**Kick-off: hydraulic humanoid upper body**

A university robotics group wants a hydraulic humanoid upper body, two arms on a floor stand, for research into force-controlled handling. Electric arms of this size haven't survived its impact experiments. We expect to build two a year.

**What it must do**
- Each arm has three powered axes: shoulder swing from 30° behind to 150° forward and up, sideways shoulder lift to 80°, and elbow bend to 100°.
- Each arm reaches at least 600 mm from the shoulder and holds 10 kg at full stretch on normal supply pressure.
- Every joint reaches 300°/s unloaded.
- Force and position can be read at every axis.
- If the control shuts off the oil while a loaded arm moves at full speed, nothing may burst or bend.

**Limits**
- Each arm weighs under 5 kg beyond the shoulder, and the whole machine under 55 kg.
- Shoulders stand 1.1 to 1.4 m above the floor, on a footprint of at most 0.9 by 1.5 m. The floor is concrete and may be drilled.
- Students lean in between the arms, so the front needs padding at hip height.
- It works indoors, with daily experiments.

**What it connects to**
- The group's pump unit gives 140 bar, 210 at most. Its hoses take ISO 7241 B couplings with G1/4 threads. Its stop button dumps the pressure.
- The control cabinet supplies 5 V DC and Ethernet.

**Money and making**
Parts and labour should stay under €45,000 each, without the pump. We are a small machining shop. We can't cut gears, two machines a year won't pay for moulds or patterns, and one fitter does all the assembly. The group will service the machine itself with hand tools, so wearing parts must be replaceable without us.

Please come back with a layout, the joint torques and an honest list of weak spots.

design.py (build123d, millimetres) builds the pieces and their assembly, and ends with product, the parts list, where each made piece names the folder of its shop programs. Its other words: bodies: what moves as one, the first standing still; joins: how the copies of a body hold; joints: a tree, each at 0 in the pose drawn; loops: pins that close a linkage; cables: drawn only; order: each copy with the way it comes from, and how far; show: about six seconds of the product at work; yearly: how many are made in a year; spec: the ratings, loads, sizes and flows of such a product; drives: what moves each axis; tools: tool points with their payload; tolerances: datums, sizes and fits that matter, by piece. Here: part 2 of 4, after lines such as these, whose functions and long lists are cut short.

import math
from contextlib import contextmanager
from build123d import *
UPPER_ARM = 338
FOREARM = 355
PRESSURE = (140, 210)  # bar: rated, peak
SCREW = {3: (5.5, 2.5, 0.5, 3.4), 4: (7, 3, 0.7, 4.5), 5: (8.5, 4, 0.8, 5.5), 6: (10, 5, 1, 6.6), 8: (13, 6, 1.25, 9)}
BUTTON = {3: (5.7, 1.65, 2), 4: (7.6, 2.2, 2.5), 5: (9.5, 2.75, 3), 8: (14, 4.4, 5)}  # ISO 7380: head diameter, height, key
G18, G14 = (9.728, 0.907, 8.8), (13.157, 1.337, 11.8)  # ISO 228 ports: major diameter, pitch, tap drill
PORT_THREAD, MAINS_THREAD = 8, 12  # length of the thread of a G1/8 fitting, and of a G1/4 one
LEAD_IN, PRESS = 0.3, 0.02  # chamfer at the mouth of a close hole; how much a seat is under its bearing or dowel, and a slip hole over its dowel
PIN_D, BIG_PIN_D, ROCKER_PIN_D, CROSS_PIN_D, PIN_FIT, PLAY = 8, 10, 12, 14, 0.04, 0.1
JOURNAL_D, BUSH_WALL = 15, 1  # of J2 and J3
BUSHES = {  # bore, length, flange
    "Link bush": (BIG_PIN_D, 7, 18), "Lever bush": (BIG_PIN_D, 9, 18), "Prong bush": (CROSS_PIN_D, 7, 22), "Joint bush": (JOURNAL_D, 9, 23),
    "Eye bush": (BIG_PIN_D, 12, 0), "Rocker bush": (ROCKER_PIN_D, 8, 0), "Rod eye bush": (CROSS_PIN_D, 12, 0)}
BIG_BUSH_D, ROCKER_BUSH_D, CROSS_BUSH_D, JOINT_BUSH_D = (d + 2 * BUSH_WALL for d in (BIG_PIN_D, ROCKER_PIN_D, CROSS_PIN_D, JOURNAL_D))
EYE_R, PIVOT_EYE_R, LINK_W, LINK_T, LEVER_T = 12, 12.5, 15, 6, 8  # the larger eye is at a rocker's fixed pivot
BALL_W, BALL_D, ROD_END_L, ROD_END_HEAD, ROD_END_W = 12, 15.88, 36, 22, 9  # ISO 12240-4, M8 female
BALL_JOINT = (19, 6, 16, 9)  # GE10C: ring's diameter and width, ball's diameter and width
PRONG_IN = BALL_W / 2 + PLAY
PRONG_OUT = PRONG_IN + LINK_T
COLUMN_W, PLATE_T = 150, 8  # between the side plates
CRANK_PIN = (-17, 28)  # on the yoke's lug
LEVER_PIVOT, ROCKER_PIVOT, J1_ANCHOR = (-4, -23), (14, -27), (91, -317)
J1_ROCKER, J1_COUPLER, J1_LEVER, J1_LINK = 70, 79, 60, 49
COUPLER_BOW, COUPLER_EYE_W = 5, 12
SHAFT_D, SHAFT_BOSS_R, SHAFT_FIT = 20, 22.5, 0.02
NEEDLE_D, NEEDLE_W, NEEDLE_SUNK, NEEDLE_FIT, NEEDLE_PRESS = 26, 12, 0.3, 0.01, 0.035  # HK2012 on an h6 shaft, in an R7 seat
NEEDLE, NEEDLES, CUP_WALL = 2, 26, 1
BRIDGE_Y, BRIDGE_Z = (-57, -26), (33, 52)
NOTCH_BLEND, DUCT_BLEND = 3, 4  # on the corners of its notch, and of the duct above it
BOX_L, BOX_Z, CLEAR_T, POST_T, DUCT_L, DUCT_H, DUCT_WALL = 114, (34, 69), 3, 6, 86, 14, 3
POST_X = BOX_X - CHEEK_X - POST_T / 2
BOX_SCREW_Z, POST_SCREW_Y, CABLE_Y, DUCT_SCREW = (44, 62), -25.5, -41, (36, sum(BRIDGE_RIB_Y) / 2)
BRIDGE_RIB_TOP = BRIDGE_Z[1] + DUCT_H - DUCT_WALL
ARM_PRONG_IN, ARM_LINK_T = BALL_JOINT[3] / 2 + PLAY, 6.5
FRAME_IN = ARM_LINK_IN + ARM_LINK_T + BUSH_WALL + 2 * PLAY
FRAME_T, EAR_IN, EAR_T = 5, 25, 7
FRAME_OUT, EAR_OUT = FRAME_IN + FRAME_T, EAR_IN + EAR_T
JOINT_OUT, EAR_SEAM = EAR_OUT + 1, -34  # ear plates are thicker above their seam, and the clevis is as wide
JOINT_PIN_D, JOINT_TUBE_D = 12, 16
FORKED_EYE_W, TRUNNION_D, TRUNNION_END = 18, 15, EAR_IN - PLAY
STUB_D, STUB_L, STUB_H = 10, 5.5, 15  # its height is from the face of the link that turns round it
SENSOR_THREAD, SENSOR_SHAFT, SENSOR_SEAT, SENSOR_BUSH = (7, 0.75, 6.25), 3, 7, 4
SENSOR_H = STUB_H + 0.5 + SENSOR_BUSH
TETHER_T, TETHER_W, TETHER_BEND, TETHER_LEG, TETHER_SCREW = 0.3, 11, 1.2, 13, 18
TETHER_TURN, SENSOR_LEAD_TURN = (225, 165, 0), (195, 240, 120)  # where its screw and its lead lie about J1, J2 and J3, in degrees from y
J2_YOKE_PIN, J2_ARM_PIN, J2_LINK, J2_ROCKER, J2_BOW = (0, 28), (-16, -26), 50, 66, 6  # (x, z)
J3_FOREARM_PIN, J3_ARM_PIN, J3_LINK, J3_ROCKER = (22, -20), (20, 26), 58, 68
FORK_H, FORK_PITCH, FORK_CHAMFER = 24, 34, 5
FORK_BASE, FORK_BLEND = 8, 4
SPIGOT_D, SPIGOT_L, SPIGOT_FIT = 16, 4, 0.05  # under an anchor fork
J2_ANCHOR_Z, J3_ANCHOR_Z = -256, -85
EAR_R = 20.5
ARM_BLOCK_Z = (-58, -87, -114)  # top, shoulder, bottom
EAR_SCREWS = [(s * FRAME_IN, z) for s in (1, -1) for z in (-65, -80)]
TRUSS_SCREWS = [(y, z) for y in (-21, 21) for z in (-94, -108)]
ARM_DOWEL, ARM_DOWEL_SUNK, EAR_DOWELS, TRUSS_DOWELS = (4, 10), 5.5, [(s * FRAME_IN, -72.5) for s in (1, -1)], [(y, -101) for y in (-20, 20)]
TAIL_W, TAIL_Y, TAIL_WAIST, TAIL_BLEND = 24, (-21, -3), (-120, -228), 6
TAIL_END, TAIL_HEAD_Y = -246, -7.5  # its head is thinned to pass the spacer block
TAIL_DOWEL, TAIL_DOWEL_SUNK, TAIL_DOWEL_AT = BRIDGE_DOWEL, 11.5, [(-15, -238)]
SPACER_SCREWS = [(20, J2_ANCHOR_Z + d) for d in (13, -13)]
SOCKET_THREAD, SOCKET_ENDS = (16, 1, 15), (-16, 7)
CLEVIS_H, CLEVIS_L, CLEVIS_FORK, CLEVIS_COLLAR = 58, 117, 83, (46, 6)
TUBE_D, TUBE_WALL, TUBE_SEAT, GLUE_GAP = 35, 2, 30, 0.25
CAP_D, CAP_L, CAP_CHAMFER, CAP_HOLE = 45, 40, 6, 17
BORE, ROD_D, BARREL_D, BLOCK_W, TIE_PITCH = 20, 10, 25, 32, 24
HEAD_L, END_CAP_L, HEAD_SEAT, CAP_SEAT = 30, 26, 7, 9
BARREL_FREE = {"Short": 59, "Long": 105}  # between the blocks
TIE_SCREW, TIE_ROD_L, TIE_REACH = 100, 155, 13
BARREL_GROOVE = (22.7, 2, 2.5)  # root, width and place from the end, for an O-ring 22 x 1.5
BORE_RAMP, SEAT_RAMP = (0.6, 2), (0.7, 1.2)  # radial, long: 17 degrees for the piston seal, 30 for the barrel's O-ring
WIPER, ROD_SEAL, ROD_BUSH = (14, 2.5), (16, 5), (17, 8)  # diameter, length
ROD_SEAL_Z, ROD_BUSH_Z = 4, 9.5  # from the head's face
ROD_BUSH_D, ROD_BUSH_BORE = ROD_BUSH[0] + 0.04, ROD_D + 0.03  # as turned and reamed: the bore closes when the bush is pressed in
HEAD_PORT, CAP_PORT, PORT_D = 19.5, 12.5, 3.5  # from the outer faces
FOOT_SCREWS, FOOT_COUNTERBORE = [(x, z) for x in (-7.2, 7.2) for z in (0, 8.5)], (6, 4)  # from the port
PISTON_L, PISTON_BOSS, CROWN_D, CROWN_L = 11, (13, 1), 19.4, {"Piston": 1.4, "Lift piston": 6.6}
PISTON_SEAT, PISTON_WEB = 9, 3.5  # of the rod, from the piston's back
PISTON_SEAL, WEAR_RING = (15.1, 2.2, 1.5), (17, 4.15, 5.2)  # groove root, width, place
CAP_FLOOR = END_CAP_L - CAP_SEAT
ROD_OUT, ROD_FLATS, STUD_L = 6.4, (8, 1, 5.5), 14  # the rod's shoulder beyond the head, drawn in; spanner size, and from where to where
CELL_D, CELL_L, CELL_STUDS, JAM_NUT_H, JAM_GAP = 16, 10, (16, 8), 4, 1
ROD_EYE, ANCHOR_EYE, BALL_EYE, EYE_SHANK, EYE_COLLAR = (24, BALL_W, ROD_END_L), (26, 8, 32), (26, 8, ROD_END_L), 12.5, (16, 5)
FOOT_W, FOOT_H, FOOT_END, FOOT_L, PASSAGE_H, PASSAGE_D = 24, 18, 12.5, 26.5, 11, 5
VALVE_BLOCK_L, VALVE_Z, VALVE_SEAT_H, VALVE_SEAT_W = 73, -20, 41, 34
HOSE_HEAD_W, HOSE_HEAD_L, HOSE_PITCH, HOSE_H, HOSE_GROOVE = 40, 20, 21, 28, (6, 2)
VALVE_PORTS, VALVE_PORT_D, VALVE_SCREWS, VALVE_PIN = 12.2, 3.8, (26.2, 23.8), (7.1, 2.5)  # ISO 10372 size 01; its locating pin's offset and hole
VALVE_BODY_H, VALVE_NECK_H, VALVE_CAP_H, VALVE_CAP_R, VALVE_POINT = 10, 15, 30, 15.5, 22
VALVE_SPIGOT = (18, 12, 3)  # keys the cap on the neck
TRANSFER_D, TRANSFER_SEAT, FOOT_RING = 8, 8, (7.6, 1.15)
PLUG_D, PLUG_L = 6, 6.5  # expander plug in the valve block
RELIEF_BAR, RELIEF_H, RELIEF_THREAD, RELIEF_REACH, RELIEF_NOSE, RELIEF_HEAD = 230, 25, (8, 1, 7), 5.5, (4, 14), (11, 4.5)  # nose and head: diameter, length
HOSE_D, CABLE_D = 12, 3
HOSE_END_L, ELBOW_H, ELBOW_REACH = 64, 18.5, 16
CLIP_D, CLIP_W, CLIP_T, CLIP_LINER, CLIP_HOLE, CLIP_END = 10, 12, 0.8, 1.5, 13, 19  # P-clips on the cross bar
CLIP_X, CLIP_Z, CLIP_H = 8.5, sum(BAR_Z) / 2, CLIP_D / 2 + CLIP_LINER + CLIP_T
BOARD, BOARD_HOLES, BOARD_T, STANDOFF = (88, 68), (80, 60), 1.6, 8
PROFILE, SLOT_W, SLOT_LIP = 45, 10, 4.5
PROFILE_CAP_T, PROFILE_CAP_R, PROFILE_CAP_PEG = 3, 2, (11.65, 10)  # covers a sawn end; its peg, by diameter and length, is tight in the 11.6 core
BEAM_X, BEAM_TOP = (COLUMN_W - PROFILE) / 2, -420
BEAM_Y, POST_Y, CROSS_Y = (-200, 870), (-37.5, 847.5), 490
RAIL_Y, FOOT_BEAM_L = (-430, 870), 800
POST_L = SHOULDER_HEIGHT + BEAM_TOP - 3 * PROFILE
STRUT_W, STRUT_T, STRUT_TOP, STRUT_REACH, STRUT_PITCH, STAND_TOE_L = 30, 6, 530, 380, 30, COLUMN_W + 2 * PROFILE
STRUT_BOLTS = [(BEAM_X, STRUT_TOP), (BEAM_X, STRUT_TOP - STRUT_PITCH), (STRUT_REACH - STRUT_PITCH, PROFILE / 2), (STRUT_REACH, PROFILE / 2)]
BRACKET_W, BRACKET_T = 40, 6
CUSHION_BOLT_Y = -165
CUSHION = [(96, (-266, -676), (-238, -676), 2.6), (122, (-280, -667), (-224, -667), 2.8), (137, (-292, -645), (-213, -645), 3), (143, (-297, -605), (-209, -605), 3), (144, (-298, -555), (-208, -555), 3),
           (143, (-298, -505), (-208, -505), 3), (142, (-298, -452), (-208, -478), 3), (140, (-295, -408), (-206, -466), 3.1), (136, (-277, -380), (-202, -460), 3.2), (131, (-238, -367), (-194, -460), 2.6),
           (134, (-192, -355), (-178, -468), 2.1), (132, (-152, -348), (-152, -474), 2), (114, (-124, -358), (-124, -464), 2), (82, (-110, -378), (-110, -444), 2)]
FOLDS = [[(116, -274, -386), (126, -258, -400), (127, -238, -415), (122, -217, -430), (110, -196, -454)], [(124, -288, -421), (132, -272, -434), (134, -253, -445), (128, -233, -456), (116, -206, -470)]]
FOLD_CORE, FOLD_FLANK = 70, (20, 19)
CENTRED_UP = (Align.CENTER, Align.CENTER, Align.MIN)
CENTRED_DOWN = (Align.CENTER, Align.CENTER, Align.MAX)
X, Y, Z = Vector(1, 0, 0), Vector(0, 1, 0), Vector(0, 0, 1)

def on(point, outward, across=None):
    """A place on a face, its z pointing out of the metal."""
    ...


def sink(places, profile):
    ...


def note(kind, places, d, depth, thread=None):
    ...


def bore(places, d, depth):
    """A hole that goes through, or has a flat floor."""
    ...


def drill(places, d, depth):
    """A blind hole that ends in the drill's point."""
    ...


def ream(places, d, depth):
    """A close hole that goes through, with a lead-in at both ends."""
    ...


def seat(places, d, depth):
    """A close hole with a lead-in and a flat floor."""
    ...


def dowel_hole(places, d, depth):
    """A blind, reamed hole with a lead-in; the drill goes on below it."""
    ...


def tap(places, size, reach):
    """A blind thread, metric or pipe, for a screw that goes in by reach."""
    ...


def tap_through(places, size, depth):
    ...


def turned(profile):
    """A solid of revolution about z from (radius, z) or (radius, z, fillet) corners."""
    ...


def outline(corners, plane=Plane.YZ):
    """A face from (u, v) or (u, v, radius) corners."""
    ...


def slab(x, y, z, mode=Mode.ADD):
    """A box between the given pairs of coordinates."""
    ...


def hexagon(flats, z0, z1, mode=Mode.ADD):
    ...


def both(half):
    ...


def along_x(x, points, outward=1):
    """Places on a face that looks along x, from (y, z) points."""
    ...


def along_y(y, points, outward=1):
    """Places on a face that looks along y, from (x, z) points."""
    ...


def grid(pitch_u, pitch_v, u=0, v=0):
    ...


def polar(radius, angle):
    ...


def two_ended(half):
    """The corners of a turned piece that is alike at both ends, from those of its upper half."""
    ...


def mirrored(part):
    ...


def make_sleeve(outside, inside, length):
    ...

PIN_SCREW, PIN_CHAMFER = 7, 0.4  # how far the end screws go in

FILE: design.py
def make_box_front():
    with BuildPart() as plate:
        slab(both(BOX_L / 2), (BRIDGE_Y[0] - CLEAR_T, BRIDGE_Y[0]), BOX_Z)
        bore(along_y(BRIDGE_Y[0], [(x, z) for x in both(POST_X) for z in BOX_SCREW_Z]), SCREW[3][3], CLEAR_T)
    return plate.part


def make_box_post():
    with BuildPart() as post:
        slab(both(POST_T / 2), (BRIDGE_Y[0], POST_SCREW_Y + 4), (BRIDGE_Z[1], BOX_Z[1]))
        extrude(outline([(CABLE_Y - 9, BRIDGE_Z[1] - 1), (CABLE_Y + 9, BRIDGE_Z[1] - 1), (CABLE_Y + 9, BRIDGE_Z[1] + 12, 3.5), (CABLE_Y - 9, BRIDGE_Z[1] + 12, 3.5)]), amount=POST_T, both=True, mode=Mode.SUBTRACT)
        tap_through(along_y(BRIDGE_Y[0], [(0, BOX_SCREW_Z[1])], -1), 3, CABLE_Y - 9 - BRIDGE_Y[0] + 2)
        bore([Pos(0, POST_SCREW_Y, BOX_Z[1])], SCREW[3][3], BOX_Z[1] - BRIDGE_Z[1])
    return post.part


def make_cable_duct():
    with BuildPart() as duct:
        slab(both(DUCT_L / 2), (BRIDGE_Y[0] + 1, BRIDGE_Y[1]), (BRIDGE_Z[1], BRIDGE_Z[1] + DUCT_H))
        fillet(duct.edges().filter_by(Axis.Y).group_by(Axis.Z)[-1], DUCT_BLEND)
        slab(both(DUCT_L), (BRIDGE_Y[0] + 1 + DUCT_WALL, BRIDGE_Y[1]), (BRIDGE_Z[1], BRIDGE_RIB_TOP), Mode.SUBTRACT)
        bore([on((x, DUCT_SCREW[1], BRIDGE_RIB_TOP), -Z) for x in both(DUCT_SCREW[0])], SCREW[3][3], DUCT_WALL)
    return duct.part


# ---- Upper arm and forearm ----
def fork_screws(z):
    return [(0, z + d) for d in both(FORK_PITCH / 2)]


def make_left_ear_plate():
    top, shoulder, bottom = ARM_BLOCK_Z
    corners = [(EAR_R, EAR_R, EAR_R - 0.5), (-EAR_R - 3, EAR_R, EAR_R - 1), (-31, -34, 10), (-FRAME_OUT, -46, 10), (-FRAME_OUT, shoulder + 0.5, 2), (-14, shoulder + 0.5, 4), (-14, bottom, 4),
               (14, bottom, 4), (14, shoulder + 0.5, 4), (FRAME_OUT, shoulder + 0.5, 2), (FRAME_OUT, -24, 20), (EAR_R, -10, 20)]
    with BuildPart() as ear:
        extrude(outline(corners, Plane.YZ.offset(EAR_IN)), amount=JOINT_OUT - EAR_IN, dir=X)
        slab((EAR_OUT, JOINT_OUT), both(2 * EAR_R), (bottom, EAR_SEAM), Mode.SUBTRACT)
        ream(along_x(JOINT_OUT, [(0, 0)]), JOINT_BUSH_D, JOINT_OUT - EAR_IN)
        ream(along_x(JOINT_OUT, [J2_ARM_PIN]), BIG_PIN_D, JOINT_OUT - EAR_IN)
        tap_through(along_x(JOINT_OUT, [polar(TETHER_SCREW, TETHER_TURN[1])]), 3, JOINT_OUT - EAR_IN)
        bore(along_x(EAR_OUT, EAR_SCREWS), SCREW[5][3], EAR_T)
        ream(along_x(EAR_OUT, EAR_DOWELS), ARM_DOWEL[0] + PRESS, EAR_T)
        bore(along_x(EAR_OUT, fork_screws(J3_ANCHOR_Z)), SCREW[6][3], EAR_T)
        ream(along_x(EAR_OUT, [(0, J3_ANCHOR_Z)]), SPIGOT_D, EAR_T)
    return ear.part


def make_right_ear_plate():
    return mirrored(make_left_ear_plate())


def make_arm_block():
    (top, shoulder, bottom), (front, back), (neck, head) = ARM_BLOCK_Z, TAIL_Y, TAIL_WAIST
    with BuildPart() as block:
        slab(both(FRAME_OUT), both(EAR_IN), (shoulder, top))
        slab(both(FRAME_IN), both(EAR_IN), (bottom, shoulder))
        extrude(outline([(x, y, 7.5) for x, y in ((-14, back), (14, back), (14, 16), (-14, 16))], Plane.XY), amount=bottom, mode=Mode.SUBTRACT)  # cable way
        extrude(outline([(-EAR_IN, bottom), (front, bottom - 18, 20), (front, TAIL_END), (TAIL_HEAD_Y, TAIL_END), (TAIL_HEAD_Y, head - 3, 8), (back, head + 3), (back, bottom)]), amount=FRAME_IN, both=True)
        for s in (1, -1):
            waist = [(s * FRAME_OUT, neck), (s * TAIL_W / 2, neck, TAIL_BLEND), (s * TAIL_W / 2, head, TAIL_BLEND), (s * FRAME_OUT, head)]
            extrude(outline(waist, Plane.XZ), amount=EAR_IN, dir=-Y, mode=Mode.SUBTRACT)
            dowel_hole(along_x(s * FRAME_IN, TAIL_DOWEL_AT, s), TAIL_DOWEL[0] - PRESS, TAIL_DOWEL_SUNK)
            tap(along_y(s * EAR_IN, EAR_SCREWS, s), 5, 9)
            tap(along_x(s * FRAME_IN, TRUSS_SCREWS, s), 4, 7)
            dowel_hole(along_y(s * EAR_IN, EAR_DOWELS, s) + along_x(s * FRAME_IN, TRUSS_DOWELS, s), ARM_DOWEL[0] - PRESS, ARM_DOWEL_SUNK)
        tap(along_y(-EAR_IN, fork_screws(J3_ANCHOR_Z), -1), 6, 10)
    return block.part


def make_truss_plate():
    _, shoulder, bottom = ARM_BLOCK_Z
    end = -UPPER_ARM
    corners = [(-EAR_IN - 1, shoulder, 1), (-EAR_IN - 1, bottom, 10), (-21, bottom - 18, 20), (-21, end + 22, 20), (-19, end - 19, 18.5), (19, end - 19, 18.5), (19, end + 8, 10), (29, end + 19, 8), (27, -230), (30, -135, 30), (33, bottom, 10), (33, shoulder, 1)]
    windows = [[(-9, -119, 3), (13, -163, 3), (21, -163, 3), (23, -119, 3)],
               [(-14, -146, 3), (-14, -188, 3), (-4, -188, 3), (0, -203, 3), (-13, -216, 3), (-13, -226, 5), (18, -226, 5), (19, -180, 8)],
               [(-14, -283, 7), (-14, -309, 8), (8, -309, 7), (15, -283, 7)]]
    with BuildPart() as plate:
        extrude(outline(corners), amount=FRAME_T / 2, both=True)
        for window in windows:
            extrude(outline(window), amount=FRAME_T, both=True, mode=Mode.SUBTRACT)
        top = FRAME_T / 2
        ream(along_x(top, [(0, end)]), JOINT_TUBE_D, FRAME_T)
        ream(along_x(top, TRUSS_DOWELS), ARM_DOWEL[0] + PRESS, FRAME_T)
        ream(along_x(top, TAIL_DOWEL_AT), TAIL_DOWEL[0] + PRESS, FRAME_T)
        ream(along_x(top, [(J3_ARM_PIN[0], end + J3_ARM_PIN[1])]), BIG_PIN_D, FRAME_T)
        bore(along_x(top, TRUSS_SCREWS), SCREW[4][3], FRAME_T)
        bore(along_x(top, SPACER_SCREWS), SCREW[5][3], FRAME_T)
        bore(along_x(top, fork_screws(J2_ANCHOR_Z)), SCREW[6][3], FRAME_T)
        ream(along_x(top, [(0, J2_ANCHOR_Z)]), SPIGOT_D, FRAME_T)  # takes the fork's spigot on the outer plate, the socket on the inner one
        bore(along_x(top, [(-14, -136), (23.5, -172), (-15, -270), (14, -274)]), SCREW[3][3], FRAME_T)  # for cable ties
    return plate.part


def make_left_spacer_block():
    half = FORK_PITCH / 2 + 6
    with BuildPart() as block:
        plan = [(-FRAME_IN, 26), (-FRAME_IN, 14), (5, 14, 6), (5, -7), (FRAME_IN, -7), (FRAME_IN, 26)]
        extrude(outline(plan, Plane.XY.offset(J2_ANCHOR_Z)), amount=half, both=True)
        tap(along_x(FRAME_IN, fork_screws(J2_ANCHOR_Z)), 6, 7)
        for s in (1, -1):
            tap(along_x(s * FRAME_IN, SPACER_SCREWS, s), 5, 7)
    return block.part


def make_right_spacer_block():
    return mirrored(make_left_spacer_block())


def make_anchor_fork():
    """Stands on z = 0; its pin lies along x, and its spigot takes the cylinder's force."""
    half, lug = FORK_PITCH / 2 + 6, 11
    with BuildPart() as fork:
        slab(both(PRONG_OUT), both(half), (0, FORK_BASE))
        slab(both(PRONG_OUT), both(lug), (0, FORK_H + 10))
        fillet(fork.edges().filter_by(Axis.X).group_by(Axis.Z)[1].sort_by(Axis.Y)[1:3], FORK_BLEND)
        chamfer(fork.edges().filter_by(Axis.X).group_by(Axis.Z)[-1], FORK_CHAMFER)
        slab(both(PRONG_IN), both(half), (FORK_BASE, 2 * FORK_H), Mode.SUBTRACT)
        Cylinder((SPIGOT_D - SPIGOT_FIT) / 2, SPIGOT_L, align=CENTRED_DOWN)
        ream(along_x(PRONG_OUT, [(0, FORK_H)]), PIN_D, 2 * PRONG_OUT)
        bore([Pos(0, y, FORK_BASE) for y in both(FORK_PITCH / 2)], SCREW[6][3], FORK_BASE)
    return fork.part


def make_clevis():
    """The elbow is its origin, and the tube leaves it along -z."""
    h, (collar_d, collar_l) = CLEVIS_H / 2, CLEVIS_COLLAR
    with BuildPart() as clevis:
        extrude(outline([(-h, -CLEVIS_L), (h, -CLEVIS_L), (h, 8, 8), (12, 19, 10), (-12, 19, 10), (-h, -8, 8)]), amount=JOINT_OUT, both=True)
        extrude(outline([(-EAR_IN, 30), (-EAR_IN, -CLEVIS_FORK, 7.5), (EAR_IN, -CLEVIS_FORK, 7.5), (EAR_IN, 30)], Plane.XZ), amount=CLEVIS_H, both=True, mode=Mode.SUBTRACT)
        extrude(outline([(-19, -20, 4), (-19, -70, 4), (22, -70, 4), (22, -38, 6), (6, -20, 6)]), amount=JOINT_OUT, both=True, mode=Mode.SUBTRACT)
        with Locations((0, 0, -CLEVIS_L)):
            Cylinder(collar_d / 2, collar_l, align=CENTRED_DOWN)
        mouth = [on((0, 0, -CLEVIS_L - collar_l), -Z)]
        seat(mouth, TUBE_D + GLUE_GAP, TUBE_SEAT)
        ream(along_x(JOINT_OUT, [(0, 0)]), JOINT_BUSH_D, 2 * JOINT_OUT)
        ream(along_x(JOINT_OUT, [J3_FOREARM_PIN]), BIG_PIN_D, 2 * JOINT_OUT)
        for s in (1, -1):
            tap_through(along_x(s * JOINT_OUT, [polar(TETHER_SCREW, TETHER_TURN[2])], s), 3, JOINT_OUT - EAR_IN)
    return clevis.part


TUBE_Z = (-FOREARM + CAP_L - TUBE_SEAT, -CLEVIS_L - CLEVIS_COLLAR[1] + TUBE_SEAT)


def make_forearm_cap():
    r, socket = CAP_D / 2, (TUBE_D + GLUE_GAP) / 2
    with BuildPart() as cap:
        add(turned([(CAP_HOLE / 2, 1), (CAP_HOLE / 2 + 1, 0), (r - CAP_CHAMFER, 0), (r, CAP_CHAMFER), (r, CAP_L - 1), (r - 1, CAP_L), (socket, CAP_L), (socket, CAP_L - TUBE_SEAT), (CAP_HOLE / 2, CAP_L - TUBE_SEAT)]))
    return cap.part


# ---- Cylinders: the rod leaves along +z, the valve sits on the -y side ----
def cylinder_port(z, way):
    """The four screws of a valve block or foot, which lie toward way from the oil port at z."""
    tap(along_y(-BLOCK_W / 2, [(x, z + way * d) for x, d in FOOT_SCREWS], -1), 3, 4)


def barrel_seat(places, depth):
    """The barrel's whole end face bears on its floor, and its mouth is a ramp for the O-ring."""
    r, (wide, long) = BARREL_D / 2, SEAT_RAMP
    sink(places, [(0, 0), (r + wide, 0), (r, -long), (r, -depth), (0, -depth)])
    note("seal seat", places, BARREL_D, depth)


def make_cylinder_head():
    """Its outer face is z = 0."""
    inner = [on(-Z * HEAD_L, -Z)]
    with BuildPart() as head:
        Box(BLOCK_W, BLOCK_W, HEAD_L, align=CENTRED_DOWN)
        chamfer(head.edges().filter_by(Axis.Z), 0.4)
        barrel_seat(inner, HEAD_SEAT)
        step = HEAD_L - HEAD_SEAT
        seat([on(-Z * step, -Z)], ROD_BUSH[0], step - ROD_BUSH_Z)
        seat([on(-Z * ROD_BUSH_Z, -Z)], ROD_SEAL[0], ROD_BUSH_Z - ROD_SEAL_Z)
        bore(inner, ROD_D + 0.3, HEAD_L)
        seat([Location()], *WIPER)
        bore([on((x, y, -HEAD_L), -Z) for x, y in grid(TIE_PITCH, TIE_PITCH)], SCREW[4][3], HEAD_L)
        bore(along_y(-BLOCK_W / 2, [(0, -HEAD_PORT)], -1), PORT_D, BLOCK_W / 2)
        cylinder_port(-HEAD_PORT, 1)
    return head.part


def make_cylinder_cap():
    """Its outer face is z = 0."""
    inner, oil = [Pos(0, 0, END_CAP_L)], -7.4
    with BuildPart() as cap:
        Box(BLOCK_W, BLOCK_W, END_CAP_L, align=CENTRED_UP)
        chamfer(cap.edges().filter_by(Axis.Z), 0.4)
        barrel_seat(inner, CAP_SEAT)
        drill([Pos(0, oil, END_CAP_L)], PORT_D + 0.5, END_CAP_L - CAP_PORT + 2)
        drill(along_y(-BLOCK_W / 2, [(0, CAP_PORT)], -1), PORT_D, BLOCK_W / 2 + oil)
        tap([Pos(x, y, END_CAP_L) for x, y in grid(TIE_PITCH, TIE_PITCH)], 4, TIE_REACH)
        tap([on((0, 0, 0), -Z)], 8, CELL_STUDS[1])
        cylinder_port(CAP_PORT, -1)
    return cap.part


def barrel_length(kind):
    return BARREL_FREE[kind] + HEAD_SEAT + CAP_SEAT


def body_length(kind):
    return BARREL_FREE[kind] + HEAD_L + END_CAP_L


def rod_length(kind):
    return body_length(kind) + ROD_OUT - CAP_FLOOR - PISTON_BOSS[1] - PISTON_SEAT


def transfer_length(kind):
    return body_length(kind) - HEAD_PORT - CAP_PORT - (VALVE_BLOCK_L - FOOT_END) - (FOOT_L - FOOT_END) + 2 * TRANSFER_SEAT - 0.5


def make_barrel(kind):
    r, length, (root, width, z), (wide, long) = BARREL_D / 2 - 0.03, barrel_length(kind), BARREL_GROOVE, BORE_RAMP
    end = [(BORE / 2, long), (BORE / 2 + wide, 0), (r - 0.3, 0), (r, 0.3), (r, z), (root / 2, z), (root / 2, z + width), (r, z + width)]
    with BuildPart() as barrel:
        add(turned(end + [(u, length - v) for u, v in end[::-1]]))
    return barrel.part


def make_piston_rod(kind):
    """From the piston's seat to the shoulder that the rod end is tightened on, then an M8 stud."""
    r, length = (ROD_D - PIN_FIT) / 2, rod_length(kind)
    with BuildPart() as rod:
        add(turned([(0, 0), (r - 0.4, 0), (r, 0.4), (r, length - 1.5), (r - 0.5, length), (3.1, length), (3.1, length + 2), (4, length + 2), (4, length + STUD_L - 1), (3, length + STUD_L), (0, length + STUD_L)]))
        across, near, far = ROD_FLATS
        for s in (1, -1):
            slab((s * across / 2, s * ROD_D), both(ROD_D), (length - far, length - near), Mode.SUBTRACT)
        tap([on((0, 0, 0), -Z)], 5, 8.5)
    return rod.part


def make_piston(name):
    (boss_d, boss_l), r, top = PISTON_BOSS, BORE / 2 - 0.1, PISTON_L + CROWN_L[name]
    with BuildPart() as piston:
        add(turned([(0, -boss_l), (boss_d / 2, -boss_l), (boss_d / 2, 0), (r, 0), (r, PISTON_L), (CROWN_D / 2, PISTON_L + r - CROWN_D / 2), (CROWN_D / 2, top), (0, top)]))
        for root, width, z in (PISTON_SEAL, WEAR_RING):
            with Locations((0, 0, z)):
                add(make_sleeve(BORE, root, width), mode=Mode.SUBTRACT)
        bore([on(-Z * boss_l, -Z)], 9, boss_l + PISTON_SEAT - PISTON_WEB)
        bore([Pos(0, 0, top)], ROD_D, top - PISTON_SEAT)
        bore([Pos(0, 0, top)], SCREW[5][3], top + boss_l)
    return piston.part


def eye_shank(head, length):
    """Corners of an eye's shank, from its end to its neck."""
    collar_d, collar_l = EYE_COLLAR
    return [(collar_d / 2, -length), (collar_d / 2, collar_l - length), (EYE_SHANK / 2, collar_l + 4 - length), (EYE_SHANK / 2, -head / 2 - 3)]


def rod_eye(head, width, length, hole, reach):
    """Its pin lies along x, and its shank points to -z."""
    shank = eye_shank(head, length)
    half, neck = shank[-1]
    with BuildPart() as eye:
        with BuildSketch(Plane.YZ) as side:
            Circle(head / 2)
            Rectangle(2 * half, -neck, align=(Align.CENTER, Align.MAX))
            fillet([v for v in side.vertices() if abs(abs(v.X) - half) < 1e-3 and v.Y > neck + 1], 6)
        extrude(amount=width / 2, both=True)
        add(turned([(0, -length), *shank, (0, neck)]))
        for s in (1, -1):
            slab((s * width / 2, s * head), both(head), (neck - 1, 0), Mode.SUBTRACT)
        ream(along_x(width / 2, [(0, 0)]), hole, width)
        tap([on(-Z * length, -Z)], 8, reach)
    return eye.part


def make_rod_eye():
    return rod_eye(*ROD_EYE, CROSS_BUSH_D, STUD_L)


def make_anchor_eye():
    return rod_eye(*ANCHOR_EYE, BALL_JOINT[0] - PRESS, CELL_STUDS[0] - JAM_NUT_H - JAM_GAP)


def make_ball_eye():
    return rod_eye(*BALL_EYE, BALL_JOINT[0] - PRESS, STUD_L)


def make_rod_bush():
    r, length = ROD_BUSH_D / 2, ROD_BUSH[1]
    with BuildPart() as bush:
        add(turned([(ROD_BUSH_BORE / 2, 0), (r - 0.3, 0), (r, 0.6), (r, length), (ROD_BUSH_BORE / 2, length)]))
    return bush.part


def foot_holes():
    """The port lies at the origin, on the face y = 0; the transfer tube leaves along -z."""
    bore(along_y(0, [(0, 0)]), *FOOT_RING)
    drill(along_y(0, [(0, 0)]), PORT_D, PASSAGE_H)
    bore(along_y(0, FOOT_SCREWS), SCREW[3][3], FOOT_H)
    bore(along_y(-FOOT_H, FOOT_SCREWS, -1), *FOOT_COUNTERBORE)


def relief_places(side=1):
    """On the block's return side, each in line with a work port's drilling."""
    return along_x(side * VALVE_SEAT_W / 2, [(-RELIEF_H, VALVE_Z + d) for d in both(VALVE_PORTS / 2)], side)


def make_valve_block():
    end, face = FOOT_END - VALVE_BLOCK_L, -VALVE_SEAT_H
    with BuildPart() as block:
        slab(both(FOOT_W / 2), (-FOOT_H, 0), (end, FOOT_END))
        slab(both(VALVE_SEAT_W / 2), (face, -FOOT_H), (end, VALVE_Z + 16.5))
        slab(both(HOSE_HEAD_W / 2), (face, -FOOT_H), (end, end + HOSE_HEAD_L))
        chamfer([e for e in block.edges().filter_by(Axis.Z).group_by(Axis.Y)[0] if abs(e.center().X) > VALVE_SEAT_W / 2 + 1], (HOSE_HEAD_W - VALVE_SEAT_W) / 2)
        with BuildSketch(Plane.XZ.offset(VALVE_SEAT_H)), Locations((0, end)):
            SlotOverall(2 * HOSE_HEAD_L, HOSE_GROOVE[0], rotation=90)
        extrude(amount=-HOSE_GROOVE[1], mode=Mode.SUBTRACT)
        foot_holes()
        near, far, half = on((0, -PASSAGE_H, FOOT_END), Z), on((0, -PASSAGE_H, end), -Z), VALVE_PORTS / 2
        drill([near], PASSAGE_D, FOOT_END - VALVE_Z - half + 1.5)
        bore([near], PLUG_D, PLUG_L)
        drill([far], PASSAGE_D, VALVE_Z - half - end + 1.5)
        seat([far], TRANSFER_D, TRANSFER_SEAT)
        drill(along_y(face, [(0, VALVE_Z + d) for d in both(half)], -1), VALVE_PORT_D, VALVE_SEAT_H - PASSAGE_H - 1)
        drill(along_y(face, [(d, VALVE_Z) for d in both(half)], -1), VALVE_PORT_D, VALVE_SEAT_H - HOSE_H + 2.5)
        drill(along_y(face, [(-VALVE_PIN[0], VALVE_Z - VALVE_PIN[0])], -1), VALVE_PIN[1], 3)  # on the supply's side
        for s, beyond in ((1, 4.5), (-1, 2)):  # the return's gallery runs on under the second relief
            tap([on((s * HOSE_PITCH / 2, -HOSE_H, end), -Z)], G18, PORT_THREAD)
            drill([on((s * (HOSE_PITCH / 2 - 1.8), -HOSE_H, end), -Z)], PASSAGE_D, VALVE_Z - end + beyond)
        tap(relief_places(), RELIEF_THREAD, RELIEF_REACH)
        dowel_hole(relief_places(), RELIEF_NOSE[0], RELIEF_NOSE[1] + 2)
        tap(along_y(face, grid(*VALVE_SCREWS, 0, VALVE_Z), -1), 4, 6)
    return block.part

def make_port_foot():
    end = FOOT_END - FOOT_L
    with BuildPart() as foot:
        slab(both(FOOT_W / 2), (-FOOT_H, 0), (end, FOOT_END))
        foot_holes()
        mouth = [on((0, -PASSAGE_H, end), -Z)]
        drill(mouth, PASSAGE_D, 1.5 - end)
        seat(mouth, TRANSFER_D, TRANSFER_SEAT)
    return foot.part


def make_transfer_tube(kind):
    r, length = TRANSFER_D / 2 - 0.04, transfer_length(kind)
    end = [(2, 0), (r - 0.4, 0), (r, 0.4), (r, 2), (3.2, 2), (3.2, 3.6), (r, 3.6), (r, TRANSFER_SEAT + 1), (TRANSFER_D / 2, TRANSFER_SEAT + 1.5)]  # groove for an O-ring 6 x 1
    with BuildPart() as tube:
        add(turned(end + [(u, length - v) for u, v in end[::-1]]))
    return tube.part


# ---- Stand ----
def profile_section():
    """Outline and hollows of the 45 x 45 profile with 10 mm slots."""
    h = PROFILE / 2
    slot = [(SLOT_W / 2, h), (SLOT_W / 2, h - SLOT_LIP), (10.2, h - SLOT_LIP), (10.2, h - 9.5), (6.5, h - 13.5)]
    side = [(h - 0.6, h - 0.6), (h - 2, h)] + slot + [(-u, v) for u, v in slot[::-1]] + [(2 - h, h)]
    void = [(12.2, 12.2), (h - 2, 12.2), (h - 2, h - 2), (12.2, h - 2)]
    quarters = lambda points: [[(u * c - v * s, u * s + v * c) for u, v in points] for c, s in ((1, 0), (0, 1), (-1, 0), (0, -1))]
    core = [(round(6 * math.cos(k * math.pi / 6), 1), round(6 * math.sin(k * math.pi / 6), 1)) for k in range(12)]
    return sum(quarters(side), []), quarters(void) + [core]


PROFILES = {"Stand beam": BEAM_Y[1] - BEAM_Y[0], "Stand short beam": CROSS_Y + PROFILE / 2 - BEAM_Y[0], "Stand post": POST_L, "Stand rail": RAIL_Y[1] - RAIL_Y[0], "Stand foot": FOOT_BEAM_L, "Stand toe": STAND_TOE_L,
            "Stand brace": COLUMN_W}


def make_profile(name):
    rim, hollows = profile_section()
    with BuildPart() as profile:
        with BuildSketch():
            Polygon(*rim, align=None)
            for hollow in hollows:
                Polygon(*hollow, align=None, mode=Mode.SUBTRACT)
        extrude(amount=PROFILES[name])
        if name.endswith("beam"):
            bore([on((0, PROFILE / 2, CUSHION_BOLT_Y - BEAM_Y[0]), Y)], SCREW[8][3], PROFILE)
    return profile.part


def make_stand_strut():
    """Its y runs outward from the centre plane, and its z up from the floor."""
    with BuildPart() as strut:
        with BuildSketch(Plane.YZ):
            with BuildLine():
                FilletPolyline(*STRUT_BOLTS, radius=STRUT_W / 2 + 5)
                offset(amount=STRUT_W / 2)
            make_face()
        extrude(amount=STRUT_T / 2, both=True)
        bore(along_x(STRUT_T / 2, STRUT_BOLTS), SCREW[8][3], STRUT_T)
    return strut.part


def pad_section(half, outer, inner, fullness):
    """A rounded section from the outer face to the inner one."""
    a, b = Vector(0, *outer), Vector(0, *inner)
    full = lambda t: math.copysign(abs(t) ** (2 / fullness), t)
    turns = [k * math.pi / 12 for k in range(24)]
    points = [(a + b) / 2 + (b - a) / 2 * full(round(math.cos(t), 9)) + X * half * full(round(math.sin(t), 9)) for t in turns]
    return Face(Wire([Edge.make_spline(points, periodic=True, parameters=list(range(25)))]))


def fold_sections(root, side):
    *spots, core = (Vector(side * x, y, z) for x, y, z in (*root, (FOLD_CORE, *root[2][1:])))
    height, half = FOLD_FLANK
    ways = [(b - a).normalized() for a, b in zip(spots[:1] + spots, spots[1:] + spots[-1:])]
    return [outline([(0, 0), (height, -half), (height, half)], Plane(spot, x_dir=way.cross(spot - core).cross(way), z_dir=way)) for spot, way in zip(spots, ways)]


def make_cushion():
    with BuildPart() as cushion:
        loft([pad_section(*row) for row in CUSHION])
        for root in FOLDS:
            for side in (1, -1):
                loft(fold_sections(root, side), mode=Mode.SUBTRACT)
        slab(both(COLUMN_W / 2 + PLATE_T + BUTTON[8][1] + 1), (BEAM_Y[0] - 1, 0), (BEAM_TOP, BEAM_TOP - 70), Mode.SUBTRACT)
        bore([on((x, CUSHION_BOLT_Y, BEAM_TOP), -Z) for x in both(BEAM_X)], 8, 18)  # moulded-in M8 inserts
    return cushion.part


# ---- Bought parts ----
def make_cap_screw(d, length, washer=0):
    """ISO 4762, or the same with a captive washer of that diameter."""
    head, key = SCREW[d][:2]
    base = [(washer / 2, 0), (washer / 2, 1), (head / 2, 1)] if washer else [(head / 2, 0)]
    top = d + bool(washer)
    with BuildPart() as screw:
        add(turned([(0, -length), (0.4 * d, -length), (d / 2, 0.1 * d - length), (d / 2, 0), *base, (head / 2, top - 0.1 * d), (head / 2 - 0.1 * d, top), (0, top)]))
        hexagon(key, top - 0.55 * d, top, Mode.SUBTRACT)
    return screw.part


def make_button_screw(d, length, flanged=False):
    head, height, key = (11.8, 2.75, 3) if flanged else BUTTON[d]
    with BuildPart() as screw:
        add(turned([(0, -length), (0.4 * d, -length), (d / 2, 0.1 * d - length), (d / 2, 0), (head / 2, 0), (head / 2, 0.2 * height), (0.42 * head, 0.5 * height), (0.21 * head, height), (0, height)]))
        hexagon(key, 0.3 * height, height, Mode.SUBTRACT)
    return screw.part


def make_plug(d, length, key, collar=0):
    """A set screw or screw plug."""
    with BuildPart() as plug:
        Cylinder(d / 2, length, align=CENTRED_DOWN)
        if collar:
            Cylinder(collar / 2, 3, align=CENTRED_UP)
        hexagon(key, -0.4 * length, 4, Mode.SUBTRACT)
    return plug.part


def make_threaded_rod():
    with BuildPart() as rod:
        Cylinder(2, TIE_ROD_L, align=CENTRED_DOWN)
    return rod.part


def make_nut(d, flats, height):
    with BuildPart() as nut:
        hexagon(flats, 0, height)
        bore([Pos(0, 0, height)], d, height)
    return nut.part


def make_flange_nut():
    """DIN 6923 M6."""
    with BuildPart() as nut:
        hexagon(10, 0, 6)
        add(turned([(0, 0), (7.1, 0), (7.1, 1.1), (4.5, 2), (0, 2)]))
        bore([Pos(0, 0, 6)], 6, 6)
    return nut.part


def make_relief_valve():
    """It takes oil at its nose and lets it out at its waist; its seals come with it."""
    (nose_d, nose_l), (head_d, head_l), r, waist = RELIEF_NOSE, RELIEF_HEAD, RELIEF_THREAD[0] / 2, 2.5
    with BuildPart() as valve:
        add(turned([(0, 2 - nose_l), (1, 2 - nose_l), (1, -nose_l), ((nose_d - PIN_FIT) / 2, -nose_l), ((nose_d - PIN_FIT) / 2, -RELIEF_REACH - 3), (waist, -RELIEF_REACH - 3), (waist, -RELIEF_REACH), (r, -RELIEF_REACH),
                    (r, 0), (head_d / 2, 0), (head_d / 2, head_l - 0.6), (head_d / 2 - 0.6, head_l), (0, head_l)]))
        hexagon(4, head_l - 2.5, head_l, Mode.SUBTRACT)
    return valve.part


def make_cable_tie():
    """Closed round a bundle along z, with its head toward +x."""
    r = (2 * LANE_PITCH + CABLE_D) / 2 + 0.1
    with BuildPart() as tie:
        Cylinder(r + 1, 2.5)
        slab((r, r + 3.6), both(2.5), both(2.35))
        Cylinder(r, 5, mode=Mode.SUBTRACT)
    return tie.part


def make_expander_plug():
    """Drawn as set: its ball has spread the sleeve."""
    with BuildPart() as plug:
        Cylinder(PLUG_D / 2 + 0.02, PLUG_L, align=CENTRED_DOWN)
        with Locations((0, 0, -0.4)):
            Cylinder(PLUG_D / 2 - 0.8, 0.4, align=CENTRED_UP, mode=Mode.SUBTRACT)
    return plug.part


def make_p_clip():
    """Lies on z = 0, closed, with its bundle along y and its screw toward +x."""
    with BuildPart() as clip:
        slab((0, CLIP_END), both(CLIP_W / 2), (0, 2 * CLIP_T))
        fillet(clip.edges().filter_by(Axis.Z).group_by(Axis.X)[-1], 0.4 * CLIP_W)
        with Locations(on((0, 0, CLIP_H), Y)):
            Cylinder(CLIP_H - 0.05, CLIP_W)
            Cylinder(CLIP_D / 2, CLIP_W, mode=Mode.SUBTRACT)
        bore([Pos(CLIP_HOLE, 0, 2 * CLIP_T)], 5.3, 2 * CLIP_T)
    return clip.part


def make_dowel(d, length):
    with BuildPart() as dowel:
        Cylinder(d / 2, length, align=CENTRED_UP)
        chamfer(dowel.edges().filter_by(GeomType.CIRCLE), d / 10)
    return dowel.part


def make_standoff():
    with BuildPart() as post:
        hexagon(5.5, 0, STANDOFF)
        Cylinder(1.5, 6, align=CENTRED_DOWN)
        bore([Pos(0, 0, STANDOFF)], 3, 6)
    return post.part


def make_bush(name):
    """It goes down into its seat from z = 0, where its flange lies."""
    d, length, flange = BUSHES[name]
    r, top = d / 2 + BUSH_WALL, BUSH_WALL
    with BuildPart() as bush:
        add(turned([(d / 2, top - length), (r - 0.2, top - length), (r, top - length + 0.6), (r, 0), (flange / 2, 0), (flange / 2, top), (d / 2, top)]))
    return bush.part


def make_wrapped_bush(name):
    """It stands on z = 0, with its joint toward -y."""
    d, length, _ = BUSHES[name]
    r, lead = d / 2 + BUSH_WALL, 0.6 * math.tan(math.radians(20))
    with BuildPart() as bush:
        with Locations((0, 0, length / 2)):
            add(turned(two_ended([(r, length / 2 - 0.6), (r - lead, length / 2), (d / 2 + 0.2, length / 2), (d / 2, length / 2 - 0.2)])))
        slab(both(0.05 + 0.008 * r), (-2 * r, 0), (0, length), Mode.SUBTRACT)
    return bush.part


def make_needle_cup():
    with BuildPart() as cup:
        Cylinder(NEEDLE_D / 2, NEEDLE_W)
        fillet(cup.edges().filter_by(GeomType.CIRCLE), 0.8 * CUP_WALL)
        Cylinder(NEEDLE_D / 2 - CUP_WALL, NEEDLE_W - 2 * CUP_WALL, mode=Mode.SUBTRACT)
        Cylinder(SHAFT_D / 2 + 0.2 * NEEDLE, NEEDLE_W, mode=Mode.SUBTRACT)  # the lips keep the cage in
    return Pos(0, 0, NEEDLE_W / 2) * cup.part


def make_needles():
    middle, room = (SHAFT_D + NEEDLE) / 2, NEEDLE_W - 2 * CUP_WALL
    with BuildPart() as needles:
        Cylinder(middle + 0.25 * NEEDLE, room - 0.2)  # the cage
        Cylinder(middle - 0.2 * NEEDLE, room, mode=Mode.SUBTRACT)
        with PolarLocations(middle, NEEDLES):
            Cylinder(NEEDLE / 2 - 0.01, room - 0.4 * NEEDLE - 0.6)
    return Pos(0, 0, NEEDLE_W / 2) * needles.part


def make_o_ring(inside, cord):
    with BuildPart() as ring:
        Torus((inside + cord) / 2, cord / 2)
    return ring.part


def make_rod_seal():
    """Its lips are drawn unsqueezed."""
    (d, h), r = ROD_SEAL, ROD_D / 2
    with BuildPart() as seal:
        add(turned([(r, 0), (d / 2, 0), (d / 2 + 0.3, 0.82 * h), (d / 2 - 0.3, h), (d / 2 - 0.9, h), ((d / 2 + r) / 2, 0.55 * h), (r + 0.9, h), (r + 0.3, h), (r - 0.35, 0.82 * h)]))
    return seal.part


def make_rod_end_body():
    """The ball's bore lies along x, the shank points to -z."""
    with BuildPart() as body:
        Cylinder(ROD_END_HEAD / 2, ROD_END_W, rotation=(0, 90, 0))
        fillet(body.edges().filter_by(GeomType.CIRCLE), 1.2)
        add(turned([(0, -ROD_END_L), (8, -ROD_END_L), (8, 5 - ROD_END_L), (6.25, 6 - ROD_END_L), (6.25, -13), (4, -8), (0, -8)]))
        for s in (1, -1):
            slab((s * 7, s * 9), both(9), (-ROD_END_L, 6 - ROD_END_L), Mode.SUBTRACT)
        bore([on(-Z * ROD_END_L, -Z)], 8, 16)
        Sphere(BALL_D / 2 + 0.03, mode=Mode.SUBTRACT)
    return body.part


def make_ball(d, width, hole):
    with BuildPart() as ball:
        Sphere(d / 2, rotation=(0, 90, 0))
        Box(width, d, d, mode=Mode.INTERSECT)
        bore(along_x(width / 2, [(0, 0)]), hole, width)
    return ball.part


def make_ball_joint_ring():
    d, width, ball, _ = BALL_JOINT
    with BuildPart() as ring:
        Cylinder(d / 2, width, rotation=(0, 90, 0))
        Sphere(ball / 2 + 0.03, rotation=(0, 90, 0), mode=Mode.SUBTRACT)
    return ring.part


def make_load_cell():
    r, (long, short) = CELL_D / 2, CELL_STUDS
    with BuildPart() as cell:
        add(turned([(0, -long), (4, -long), (4, 0), (r, 0), (r, 3.5), (r - 0.7, 4), (r, 4.5), (r, CELL_L), (4, CELL_L), (4, CELL_L + short), (0, CELL_L + short)]))
        for s in (1, -1):
            slab((s * 7, s * CELL_D), both(CELL_D), (0, 4), Mode.SUBTRACT)
    return cell.part


def valve_ports():
    return [(VALVE_PORTS / 2 * u, VALVE_PORTS / 2 * v) for u, v in ((1, 0), (0, 1), (-1, 0), (0, -1))]


def valve_screws():
    return grid(*VALVE_SCREWS[::-1])


def make_valve_body():
    """Its spool lies along x, and its supply port toward +y."""
    length, width, middle = VALVE_SCREWS[1] + 8, VALVE_SCREWS[0] + 8, VALVE_BODY_H / 2
    with BuildPart() as body:
        with BuildSketch():
            RectangleRounded(length, width, 4)
        extrude(amount=VALVE_BODY_H)
        Cylinder(12, VALVE_NECK_H, align=CENTRED_UP)
        with Locations((0, 0, VALVE_NECK_H)):
            Box(*VALVE_SPIGOT, align=CENTRED_UP)
        for s in (1, -1):
            slab((0, s * (length / 2 + 1.5)), both(9), (1.5, VALVE_BODY_H - 0.5))  # the spool's end plates, with their screws
            with Locations(*along_x(s * (length / 2 + 1.5), [(y, middle + 0.5) for y in both(5)], s)):
                add(make_cap_screw(3, 1))
            with Locations(on((0, s * width / 2, middle), Y * s)):
                add(make_nut(3, 7, 2))  # nozzle plugs
        bore([Pos(x, y, VALVE_BODY_H) for x, y in valve_screws()], SCREW[4][3], VALVE_BODY_H)
        ports = [on((x, y, 0), -Z) for x, y in valve_ports()]
        bore(ports, 7, 0.75)
        bore(ports, VALVE_PORT_D, 6)
        with Locations((-VALVE_PIN[0], VALVE_PIN[0])):
            Cylinder(1, 2, align=CENTRED_DOWN)
    return body.part


def make_valve_cap():
    """Covers the torque motor; its point, toward +y, holds the lead, and four flutes let the screws pass."""
    with BuildPart() as cap:
        with BuildSketch(Plane.XY.offset(VALVE_NECK_H)):
            Circle(VALVE_CAP_R)
            y = VALVE_CAP_R * (VALVE_CAP_R - 4) / VALVE_POINT
            x = math.sqrt(VALVE_CAP_R**2 - y**2)
            add(outline([(x, y), (0, VALVE_CAP_R**2 / y, 4), (-x, y)], Plane.XY))
        extrude(amount=VALVE_CAP_H - VALVE_NECK_H)
        chamfer(cap.edges().group_by(Axis.Z)[-1], 1)
        bore([Pos(x, y, VALVE_CAP_H) for x, y in valve_screws()], SCREW[4][0] + 0.4, VALVE_CAP_H)
        with Locations((0, 0, VALVE_NECK_H)):
            Box(*VALVE_SPIGOT, align=CENTRED_UP, mode=Mode.SUBTRACT)
        slab(both(8), (-12, 10), (VALVE_CAP_H, VALVE_CAP_H + 0.3))  # rating plate
    return cap.part


def make_hose_end():
    """Swivel male stud, nut, hexagon and crimped ferrule."""
    with BuildPart() as end:
        add(turned([(2.5, -PORT_THREAD), (G18[0] / 2, -PORT_THREAD), (G18[0] / 2, 0), (7, 0), (7, 2), (8.2, 2), (8.2, 19), (6.5, 20), (6.5, 21), (8, 21), (8, 32), (8.4, 33), (8.4, 36), (7.6, 38),
                    (7.6, 57), (8.2, 59), (8.2, 63), (7.4, HOSE_END_L), (HOSE_D / 2 + 0.1, HOSE_END_L), (HOSE_D / 2 + 0.1, HOSE_END_L - 3), (2.5, HOSE_END_L - 3)]))
        for z0, z1 in ((2, 11), (21, 31)):
            hexagon(17, z0, z1)
        bore([Pos(0, 0, HOSE_END_L)], 5, HOSE_END_L + PORT_THREAD)
    return end.part


def make_elbow_fitting(swivel):
    """Its outlet looks along +y; a swivel has a cap on its spindle."""
    with BuildPart() as elbow:
        Cylinder(G18[0] / 2, PORT_THREAD, align=CENTRED_DOWN)
        hexagon(14, 0, 6)
        Cylinder(6, ELBOW_H, align=CENTRED_UP)
        slab(both(8.25), (-8.25, ELBOW_REACH), (ELBOW_H - 8.25, ELBOW_H + 8.25))
        if swivel:
            add(turned([(0, ELBOW_H), (7, ELBOW_H), (7, 33), (7.5, 33), (7.5, 35), (6, 37), (0, 37)]))
        bore([on(-Z * PORT_THREAD, -Z)], 5, PORT_THREAD + ELBOW_H + 2.5)
        outlet = [on((0, ELBOW_REACH, ELBOW_H), Y)]
        bore(outlet, G18[0], PORT_THREAD + 2)
        bore(outlet, 5, ELBOW_REACH)
    return elbow.part


def make_quick_coupling(socket):
    """A nipple for the supply and a socket for the return, so that the pump's hoses can't be swapped."""
    nose = [(11, 16), (11, 24), (14, 24), (14, 52), (7.1, 52), (7.1, 30), (0, 30)] if socket else [(7, 17), (7, 24), (6, 25), (6, 28), (7, 29), (7, 40), (0, 40)]
    with BuildPart() as coupling:
        add(turned([(0, -MAINS_THREAD), (G14[0] / 2, -MAINS_THREAD), (G14[0] / 2, 0), (9, 0), (9, 16), *nose]))
        hexagon(19, 1, 14)
        bore([Pos(0, 0, 40)], 7, 40 + MAINS_THREAD)
    return coupling.part


def make_test_point():
    with BuildPart() as point:
        add(turned([(0, -PORT_THREAD), (G18[0] / 2, -PORT_THREAD), (G18[0] / 2, 0), (7, 0), (7, 18), (5, 20), (5, 26), (7, 26), (7, 36), (0, 36)]))
        hexagon(15, 0, 9)
    return point.part


def make_sensor_case():
    with BuildPart() as case:
        add(turned([(1.6, -SENSOR_BUSH), (SENSOR_THREAD[0] / 2, -SENSOR_BUSH), (SENSOR_THREAD[0] / 2, 0), (6.5, 0), (6.5, 8), (5.5, 9), (0, 9), (0, 4.1), (2.6, 4.1), (2.6, 1.9), (1.6, 1.9)]))
    return case.part


def make_sensor_shaft():
    r, end = (SENSOR_SHAFT - SHAFT_FIT) / 2, STUB_H - SENSOR_H - SENSOR_SEAT + 1
    with BuildPart() as shaft:
        add(turned([(0, end), (r - 0.3, end), (r, end + 0.3), (r, 2), (2.5, 2), (2.5, 4), (0, 4)]))
    return shaft.part


def make_panel_socket():
    """Circular connector with its mated plug; the flange lies on z = 0."""
    with BuildPart() as socket:
        add(turned([(0, SOCKET_ENDS[0]), (7, SOCKET_ENDS[0]), (7, -12), (SOCKET_THREAD[0] / 2, -12), (SOCKET_THREAD[0] / 2, 0), (10.5, 0), (10.5, 2), (8, 2), (8, 3), (9, 3), (9, 6), (6, SOCKET_ENDS[1]), (0, SOCKET_ENDS[1])]))
    return socket.part


def make_corner_bracket():
    """Its corner runs along x; its legs lie along +y and +z."""
    with BuildPart() as bracket:
        extrude(outline([(0, 0), (PROFILE, 0), (PROFILE, BRACKET_T), (31, 31, 45), (BRACKET_T, PROFILE), (0, PROFILE)]), amount=BRACKET_W / 2, both=True)
        slab(both(BRACKET_W / 2 - 4), (BRACKET_T, PROFILE), (BRACKET_T, PROFILE), Mode.SUBTRACT)
        bore([on((0, PROFILE / 2, BRACKET_T), Z), on((0, BRACKET_T, PROFILE / 2), Y)], SCREW[8][3], BRACKET_T)
    return bracket.part


def make_profile_cap():
    """Lies on the profile's end at z = 0, with its hollow peg in the core."""
    d, length = PROFILE_CAP_PEG
    with BuildPart() as cap:
        with BuildSketch():
            RectangleRounded(PROFILE, PROFILE, PROFILE_CAP_R)
        extrude(amount=PROFILE_CAP_T)
        fillet(cap.edges().group_by(Axis.Z)[-1], PROFILE_CAP_R / 2)
        Cylinder(d / 2, length, align=CENTRED_DOWN)
        chamfer(cap.edges().group_by(Axis.Z)[0], 0.8)
        Cylinder(d / 2 - 1.5, length, align=CENTRED_DOWN, mode=Mode.SUBTRACT)
    return cap.part


def make_hammer_nut():
    """Bears under the slot's lips at z = 0; the slot runs along y."""
    with BuildPart() as nut:
        with BuildSketch():
            RectangleRounded(19.5, 9.8, 4.5)
        extrude(amount=-6)
        extrude(outline([(-10, 0), (-10, -3.3), (-7.2, -6), (7.2, -6), (10, -3.3), (10, 0)], Plane.XZ), amount=6, both=True, mode=Mode.INTERSECT)
        Cylinder(4.85, 2.5, align=CENTRED_UP)
        bore([Pos(0, 0, 2.5)], 8, 9)
    return nut.part


# ---- Layout: where each copy stands, what it moves with, and how it goes in ----
PLACES, BODIES = {}, {"frame": []}
JOINS, JOINTS, LOOPS, DRIVES, TOOLS, CABLES, FLOWS, ORDER = [], [], [], [], [], [], [], []
OPEN_STEPS = [ORDER]
SIDES = {"left": 1, "right": -1}


class Frame:
    """A place on a body of the robot's left side, or its mirror image on the right."""

    def __init__(self, place, body="frame", hand="left"):
        self.place, self.body, self.hand, self.side = place, body, hand, SIDES[hand]

    def __mul__(self, place):
        return Frame(self.place * place, self.body, self.hand)

    def of(self, body):
        return Frame(self.place, f"{self.hand} {body}", self.hand)

    def point(self, local=(0, 0, 0)):
        x, y, z = (self.place * Pos(Vector(local))).position
        return Vector(self.side * x, y, z)

    def way(self, local):
        return self.point(local) - self.point()

    def location(self):
        return Plane(self.point(), x_dir=self.way(X) * self.side, z_dir=self.way(Z)).location

    def each(self, places):
        return [self * place for place in places]

    def handed(self, name):
        return f"{self.hand.capitalize()} {name}"


def listed(vector):
    return [round(v, 5) + 0.0 for v in vector]


def copy_at(name, frame):
    PLACES.setdefault(name, []).append(frame.location())
    copy = f"{name}-{len(PLACES[name])}"
    BODIES.setdefault(frame.body, []).append(copy)
    return copy


def step(copies, frame, way, travel, **words):
    """way: a direction, or a list of straight moves from its place outward."""
    moves = {"path": [listed(frame.way(move)) for move in way]} if isinstance(way, list) else {"from": listed(frame.way(way)), "travel": travel}
    OPEN_STEPS[-1].append({"put": copies, **moves, **words})


def put(name, frames, way=Z, travel=30, **words):
    """Fits one copy, or several side by side; way is where they come from, in their own frame."""
    frames = frames if isinstance(frames, list) else [frames]
    copies = [copy_at(name, frame) for frame in frames]
    step(copies, frames[0], way, travel, **words)
    return copies[0]


def put_unit(parts, way=Z, travel=30):
    """Fits the fixed and the moving part of one bought unit."""
    copies = [copy_at(name, frame) for name, frame in parts]
    step(copies, parts[0][1], way, travel)
    return copies


def stretch_on(name, frame):
    OPEN_STEPS[-1].append({"put": [copy_at(name, frame)], "in_place": "opened"})


@contextmanager
def group(name, frame, way, travel):
    """What is fitted inside is built aside first, then brought in as one."""
    name = f"{name} {sum('group' in s and s['group'].startswith(name) for s in ORDER) + 1}"
    OPEN_STEPS.append([])
    yield
    ORDER.append({"group": name, "steps": OPEN_STEPS.pop()})
    step(["@" + name], frame, way, travel)


def join(a, b, how):
    JOINS.append([a, b, how])


def screws(frames, d, length, kind="Cap screw", way=Z):
    return put(f"{kind} M{d}x{length}", frames, way, length + 2)


def joint(name, parent, frame, axis=X, kind="hinge", **words):
    turned_round = frame.side if kind == "hinge" else 1
    JOINTS.append({"name": f"{frame.hand} {name}", "type": kind, "on": parent.body, "moves": frame.body, "at": listed(frame.point()), "axis": listed(frame.way(axis) * turned_round), **words})


def flow(inlet, outlet, bore=2):
    FLOWS.append({"of": "hydraulic oil", "bar": PRESSURE[1], "in": listed(inlet), "out": listed(outlet), "bore": bore})


def loop(one, other):
    LOOPS.append({"between": [one.body, other.body], "at": listed(one.point()), "axis": listed(one.way(X))})


# ---- Linkages, worked out in their planes ----
def swung(point, angle):
    (y, z), c, s = point, math.cos(math.radians(angle)), math.sin(math.radians(angle))
    return (y * c + z * s, z * c - y * s)


def meet(a, reach_a, b, reach_b, side):
    """Where a link from a and a link from b share a pin."""
    span = math.dist(a, b)
    u, v = (b[0] - a[0]) / span, (b[1] - a[1]) / span
    along = (reach_a**2 - reach_b**2 + span**2) / (2 * span)
    across = side * math.sqrt(reach_a**2 - along**2)
    return (a[0] + u * along - v * across, a[1] + v * along + u * across)


def between(a, b):
    """A place at a whose y points to b."""
    return Pos(0, *a) * Rot(X=math.degrees(math.atan2(b[1] - a[1], b[0] - a[0])))


def swing_pins(angle):
    crank = swung(CRANK_PIN, angle)
    knuckle = meet(LEVER_PIVOT, J1_LEVER, crank, J1_LINK, 1)
    return meet(ROCKER_PIVOT, J1_ROCKER, knuckle, J1_COUPLER, 1), knuckle, crank


def lift_pins(angle):
    crank = swung(J2_YOKE_PIN, angle)
    return meet(J2_ARM_PIN, J2_ROCKER, crank, J2_LINK, -1), crank


def elbow_pins(angle):
    crank = swung(J3_FOREARM_PIN, angle)
    return meet(J3_ARM_PIN, J3_ROCKER, crank, J3_LINK, -1), crank


# ---- Small sub-assemblies ----
ALONG_X = Rot(Y=90)


def fit_bushes(name, part, frame, seats, across=Y):
    """seats: (x of the face, y, z, the way that face looks). A wrapped bush has its joint square to across, the way of its load."""
    _, length, flange = BUSHES[name]
    for x, y, z, outward in seats:
        place = on((x, y, z), X * outward) if flange else on((x - outward * length, y, z), X * outward, across)
        join(put(name, frame * place, Z, length + 2), part, "press")


def fit_dowels(size, frames, depth, *parts):
    """Pressed into the parts by depth, from the face that each frame lies on."""
    for frame in frames:
        dowel = put(f"Dowel {size[0]}x{size[1]}", frame * Pos(0, 0, -depth), Z, depth + 2)
        for part in parts:
            join(dowel, part, "press")


def fit_flat_link(name, bush, frame, inner, thickness, side, flange, travel=20):
    """One of a pair, with the bush in its first eye."""
    link = frame * Pos(side * (inner + thickness / 2))
    with group(name.lower(), link, X * side, travel):
        fit_bushes(bush, put(name, link), link, [(flange * thickness / 2, 0, 0, flange)])


def fit_coupler(frame):
    with group("swing coupler", frame, Z, 40):
        link = put("Swing coupler", frame)
        fit_bushes("Prong bush", link, frame, [(s * PRONG_OUT, 0, 0, s) for s in (1, -1)])
        fit_bushes("Eye bush", link, frame, [(COUPLER_EYE_W / 2, J1_COUPLER, 0, 1)])


def fit_forked_link(name, frame, length):
    with group(name.lower(), frame, Y, 40):
        link = put(name, frame)
        fit_bushes("Link bush", link, frame, [(s * (ARM_PRONG_IN + LINK_T), 0, 0, s) for s in (1, -1)])
        trunnion = put("Link trunnion", frame * Pos(0, length) * ALONG_X, Z, 40)
        join(trunnion, link, "press")
        fit_bushes("Eye bush", trunnion, frame, [(s * TRUNNION_END, length, 0, s) for s in (1, -1)])


def fit_spacer(name, frame, x, way=X, travel=30):
    """From x outward along the frame's x."""
    step([copy_at(name, frame * Pos(x) * ALONG_X)], frame, way, travel)


def fit_pin_screw(frame, x, bright):
    screws(frame * on(X * x, X * math.copysign(1, x)), 5, PIN_SCREW - 1, "Flanged screw" if bright else "Washer screw")
